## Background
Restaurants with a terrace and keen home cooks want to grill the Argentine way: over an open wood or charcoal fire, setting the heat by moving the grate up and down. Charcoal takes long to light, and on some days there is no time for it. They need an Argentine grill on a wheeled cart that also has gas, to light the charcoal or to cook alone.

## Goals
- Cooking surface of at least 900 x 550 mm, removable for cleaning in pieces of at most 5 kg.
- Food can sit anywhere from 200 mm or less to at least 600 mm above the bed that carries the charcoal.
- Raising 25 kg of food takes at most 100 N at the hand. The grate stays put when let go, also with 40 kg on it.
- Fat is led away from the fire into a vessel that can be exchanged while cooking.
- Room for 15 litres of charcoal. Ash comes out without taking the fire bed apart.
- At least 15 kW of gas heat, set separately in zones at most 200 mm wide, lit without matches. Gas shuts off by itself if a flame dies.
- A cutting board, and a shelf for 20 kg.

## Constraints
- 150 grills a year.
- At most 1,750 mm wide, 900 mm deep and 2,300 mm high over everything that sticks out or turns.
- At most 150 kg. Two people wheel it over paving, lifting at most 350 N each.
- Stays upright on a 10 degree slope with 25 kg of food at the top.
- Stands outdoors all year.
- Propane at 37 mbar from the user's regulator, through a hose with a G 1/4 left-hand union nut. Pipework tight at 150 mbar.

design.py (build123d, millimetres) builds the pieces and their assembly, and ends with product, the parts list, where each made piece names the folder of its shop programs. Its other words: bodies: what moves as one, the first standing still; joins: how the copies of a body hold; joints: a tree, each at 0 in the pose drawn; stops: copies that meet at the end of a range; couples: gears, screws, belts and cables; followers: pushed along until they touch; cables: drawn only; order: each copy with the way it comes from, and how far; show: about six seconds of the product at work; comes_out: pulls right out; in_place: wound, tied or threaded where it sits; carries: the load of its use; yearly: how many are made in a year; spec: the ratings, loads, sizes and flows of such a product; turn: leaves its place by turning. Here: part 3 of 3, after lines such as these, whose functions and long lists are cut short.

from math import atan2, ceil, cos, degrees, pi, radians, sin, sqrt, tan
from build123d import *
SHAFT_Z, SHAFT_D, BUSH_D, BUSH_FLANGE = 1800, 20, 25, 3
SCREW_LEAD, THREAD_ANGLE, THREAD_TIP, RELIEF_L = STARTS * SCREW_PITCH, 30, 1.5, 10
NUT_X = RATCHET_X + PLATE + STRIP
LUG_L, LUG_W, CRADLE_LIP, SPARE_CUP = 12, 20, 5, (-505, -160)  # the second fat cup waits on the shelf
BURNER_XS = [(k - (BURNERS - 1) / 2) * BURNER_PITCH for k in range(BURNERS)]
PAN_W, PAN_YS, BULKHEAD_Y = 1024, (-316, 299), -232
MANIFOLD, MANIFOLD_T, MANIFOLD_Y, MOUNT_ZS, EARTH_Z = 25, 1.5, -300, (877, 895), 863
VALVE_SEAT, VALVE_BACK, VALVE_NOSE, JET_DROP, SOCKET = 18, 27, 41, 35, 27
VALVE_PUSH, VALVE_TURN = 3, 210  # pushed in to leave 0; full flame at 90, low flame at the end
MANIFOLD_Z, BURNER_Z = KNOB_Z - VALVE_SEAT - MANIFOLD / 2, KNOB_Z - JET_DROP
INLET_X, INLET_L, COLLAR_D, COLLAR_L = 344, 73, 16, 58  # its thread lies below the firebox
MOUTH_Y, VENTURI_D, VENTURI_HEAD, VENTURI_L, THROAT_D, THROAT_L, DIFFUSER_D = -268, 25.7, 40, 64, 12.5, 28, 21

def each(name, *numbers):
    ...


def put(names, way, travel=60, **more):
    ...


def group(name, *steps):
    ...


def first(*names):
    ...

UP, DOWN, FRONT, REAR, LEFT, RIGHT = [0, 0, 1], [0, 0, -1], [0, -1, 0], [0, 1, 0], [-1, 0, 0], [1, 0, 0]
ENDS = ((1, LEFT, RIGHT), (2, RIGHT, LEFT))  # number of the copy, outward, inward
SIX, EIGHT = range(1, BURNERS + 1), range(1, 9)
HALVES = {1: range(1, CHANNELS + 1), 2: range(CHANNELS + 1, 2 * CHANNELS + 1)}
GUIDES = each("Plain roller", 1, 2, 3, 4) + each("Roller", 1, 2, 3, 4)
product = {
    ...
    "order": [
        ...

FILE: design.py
        group("insert", first("Pan-1"), put(each("Burner nut", *SIX), DOWN), put("Hood-1, Ledge-2", UP, 160),
              put(each("Thermocouple", *SIX), FRONT, 90), put(each("Probe nut", *SIX), REAR),
              *[put([f"Electrode {part}-{k}" for part in ("bush", "ceramic", "wire")], REAR) for k in (1, 2)], put(each("Probe nut", 7, 8), FRONT, 90),
              put("@manifold", FRONT, 100), put("@fascia", FRONT, 100),
              put(each("Fascia screw", 1, 2), LEFT), put(each("Fascia screw", 3, 4), RIGHT),
              put(each("Knob", *SIX), FRONT), put(each("Knob screw", *SIX), FRONT)),
        put("@insert", UP, 480),
        *[{"put": [f"@burner {k}"], "path": [[0, BULKHEAD_Y - MOUTH_Y + 1.5, 0], [0, 0, 400]]} for k in SIX], put(each("Burner screw", *SIX), UP, 80),
        group("fire wall", first("Fire wall-1"), put("Ledge-1", REAR)), put("@fire wall", UP, 400),
        put(each("Shield", *SIX), UP, 360), put(each("Coal grate", 1, 2, 3), UP, 360),
        group("drawer", first("Ash drawer-1"), put(each("Drawer side", 1, 2), UP)), put("@drawer", REAR, 600),

        group("post 1", first("Post-1"), put("Post head-1", UP), put("Post boss-1, Post boss-2, Stop pin-1", RIGHT), put("Bush-1", RIGHT)),
        group("post 2", first("Post-2"), put("Post head-2", UP), put("Post boss-3, Post boss-4, Stop pin-2", LEFT),
              put("Pawl bracket-1", UP), put("Pawl pivot-1, Stop pin-3", RIGHT), put("Bush-2", LEFT)),
        group("carrier", first("Carrier rail-1"), put("Cheek-1", LEFT), put("Carrier rail-2", REAR), put("Cheek-2", RIGHT),
              put("Left cradle-1, Right cradle-1", FRONT), put(each("Grate stop", 1, 2), UP), put(each("Grate stop", 3, 4), FRONT),
              put("Chain stud-3", RIGHT), put("Chain stud-4", LEFT)),
        group("crank", first("Crank arm-1"), put("Crank hub-1", LEFT), put("Crank rod-1", RIGHT),
              *[put(f"{name}-3", RIGHT, 180) for name in ("Grip", "Grip cap", "Cap screw")]),

        group("gantry", first("Shaft-1"),
              *[put(name, out, 240) for k, out, _ in ENDS for name in (f"Drum flange-{2 * k - 1}", f"Drum tube-{k}", f"Drum flange-{2 * k}")],
              put(each("Chain stud", 1, 2), UP), *[put(f"@post {k}", out, 130) for k, out, _ in ENDS], put("@carrier", FRONT, 330),
              put(GUIDES[0:2] + GUIDES[4:6], FRONT), put(GUIDES[2:4] + GUIDES[6:8], REAR),
              *[put(each(f"Roller {name}", *range(4 * k - 3, 4 * k + 1)), out) for k, out, _ in ENDS for name in ("axle", "washer", "screw")],
              put(each("Roller nut", 1, 2, 3, 4), RIGHT), put(each("Roller nut", 5, 6, 7, 8), LEFT),
              put("Brake hub-1", RIGHT), put("Cross pin-1", FRONT),
              *[put(name, RIGHT) for name in ("Brake plate-1", "Friction washer-1", "Ratchet wheel-1", "Friction washer-2", "Pawl-1", "Pawl screw-1")],
              put("@crank", RIGHT, 36, lead=SCREW_LEAD, at=[NUT_X, 0, SHAFT_Z]), put("Stop washer-1", RIGHT), put("Stop screw-1", RIGHT)),
        put("@gantry", UP, 440),
        *[put(each(name, 2 * k - 1, 2 * k), out) for k, out, _ in ENDS for name in ("Post lock washer", "Post screw")],
        {"put": ["Left chain-1", "Right chain-1"], "in_place": "wound"}, put(each("Chain washer", 1, 2), UP), put(each("Chain screw", 1, 2), UP),
        *[put(name, inward) for k, _, inward in ENDS for name in (f"End link-{k}", f"Chain washer-{k + 2}", f"Chain screw-{k + 2}")],
        *[step for k in (1, 2) for step in (
            group(f"grate {k}", first(*each("Grate bar", 2 * k - 1, 2 * k)), put(each("Channel", *HALVES[k]), UP)),
            {"put": [f"@grate {k}"], "path": [[0, -3, 35], [0, -700, 0]]})],
        group("trough", first("Trough-1"), put("Deep end-1, Shallow end-1", UP), put(each("Trough lug", 1, 2), DOWN)),
        {"put": ["@trough"], "path": [[0, 0, CRADLE_LIP + 1], [0, -100, 0]]},
        *[group(f"cup {k}", first(f"Cup-{k}"), put(f"Cup bottom-{k}", DOWN), put(f"Cup bail-{k}", UP)) for k in (1, 2)],
        *[{"put": [f"@cup {k}"], "path": [[0, 0, 5], [-100, 0, 0]]} for k in (1, 2)],
        group("cutting board", first("Middle stave-1"), put("Outer stave-1", FRONT), put("Outer stave-2", REAR)),
        {"put": ["@cutting board"], "path": [[0, 0, 20], [0, -600, 0]]},
    ],
    "show": [{"move": {f"knob {k}.slide": -VALVE_PUSH for k in SIX}, "seconds": 0.2}, {"move": {f"knob {k}.turn": 90 for k in SIX}, "seconds": 0.6},
             {"move": {"button 1": 8, "button 2": 8}, "seconds": 0.3}, {"move": {"button 1": 0, "button 2": 0}, "seconds": 0.2},
             {"move": {f"knob {k}.slide": 0 for k in SIX}, "seconds": 0.2}, {"move": {"winch": 360}, "seconds": 2.2},
             {"move": {"crank": -5}, "seconds": 0.1}, {"move": {"winch": 0, "ratchet": 360}, "seconds": 2.2}, {"move": {"crank": 0}, "seconds": 0.1}],
    "carries": [{"on": each("Channel", *HALVES[1], *HALVES[2]), "newtons": 250}, {"on": ["Middle board-1"], "newtons": 200}],
    "spec": {
        "grams": 131000,
        "mates": [["Inlet-1", "G1/4"]],  # left-hand
        "work": [{"drive": "winch", "by": "arm", "out": "lift", "travel": 330, "newtons": 250}],  # turned through the crank's tight thread
        "loads": [{"joint": "winch", "newton_metres": 31}, {"in": "Manifold-1", "bar": 0.15}],
        "hot": {**dict.fromkeys(each("Coal grate", 1, 2, 3), 600), **dict.fromkeys(each("Shield", *SIX) + each("Burner", *SIX) + ["Fire wall-1"], 400)},
        "flows": [{"of": "propane", "bar": 0.037, "in": [INLET_X, MANIFOLD_Y, MANIFOLD_Z - MANIFOLD / 2 - INLET_L + 2],
                   "out": [x, MANIFOLD_Y + VALVE_NOSE + 3, BURNER_Z], "open": {f"knob {k}.turn": 90}, "shut": {f"knob {k}.turn": 0}, "bore": 0.8}
                  for k, x in enumerate(BURNER_XS, 1)],
    },
}
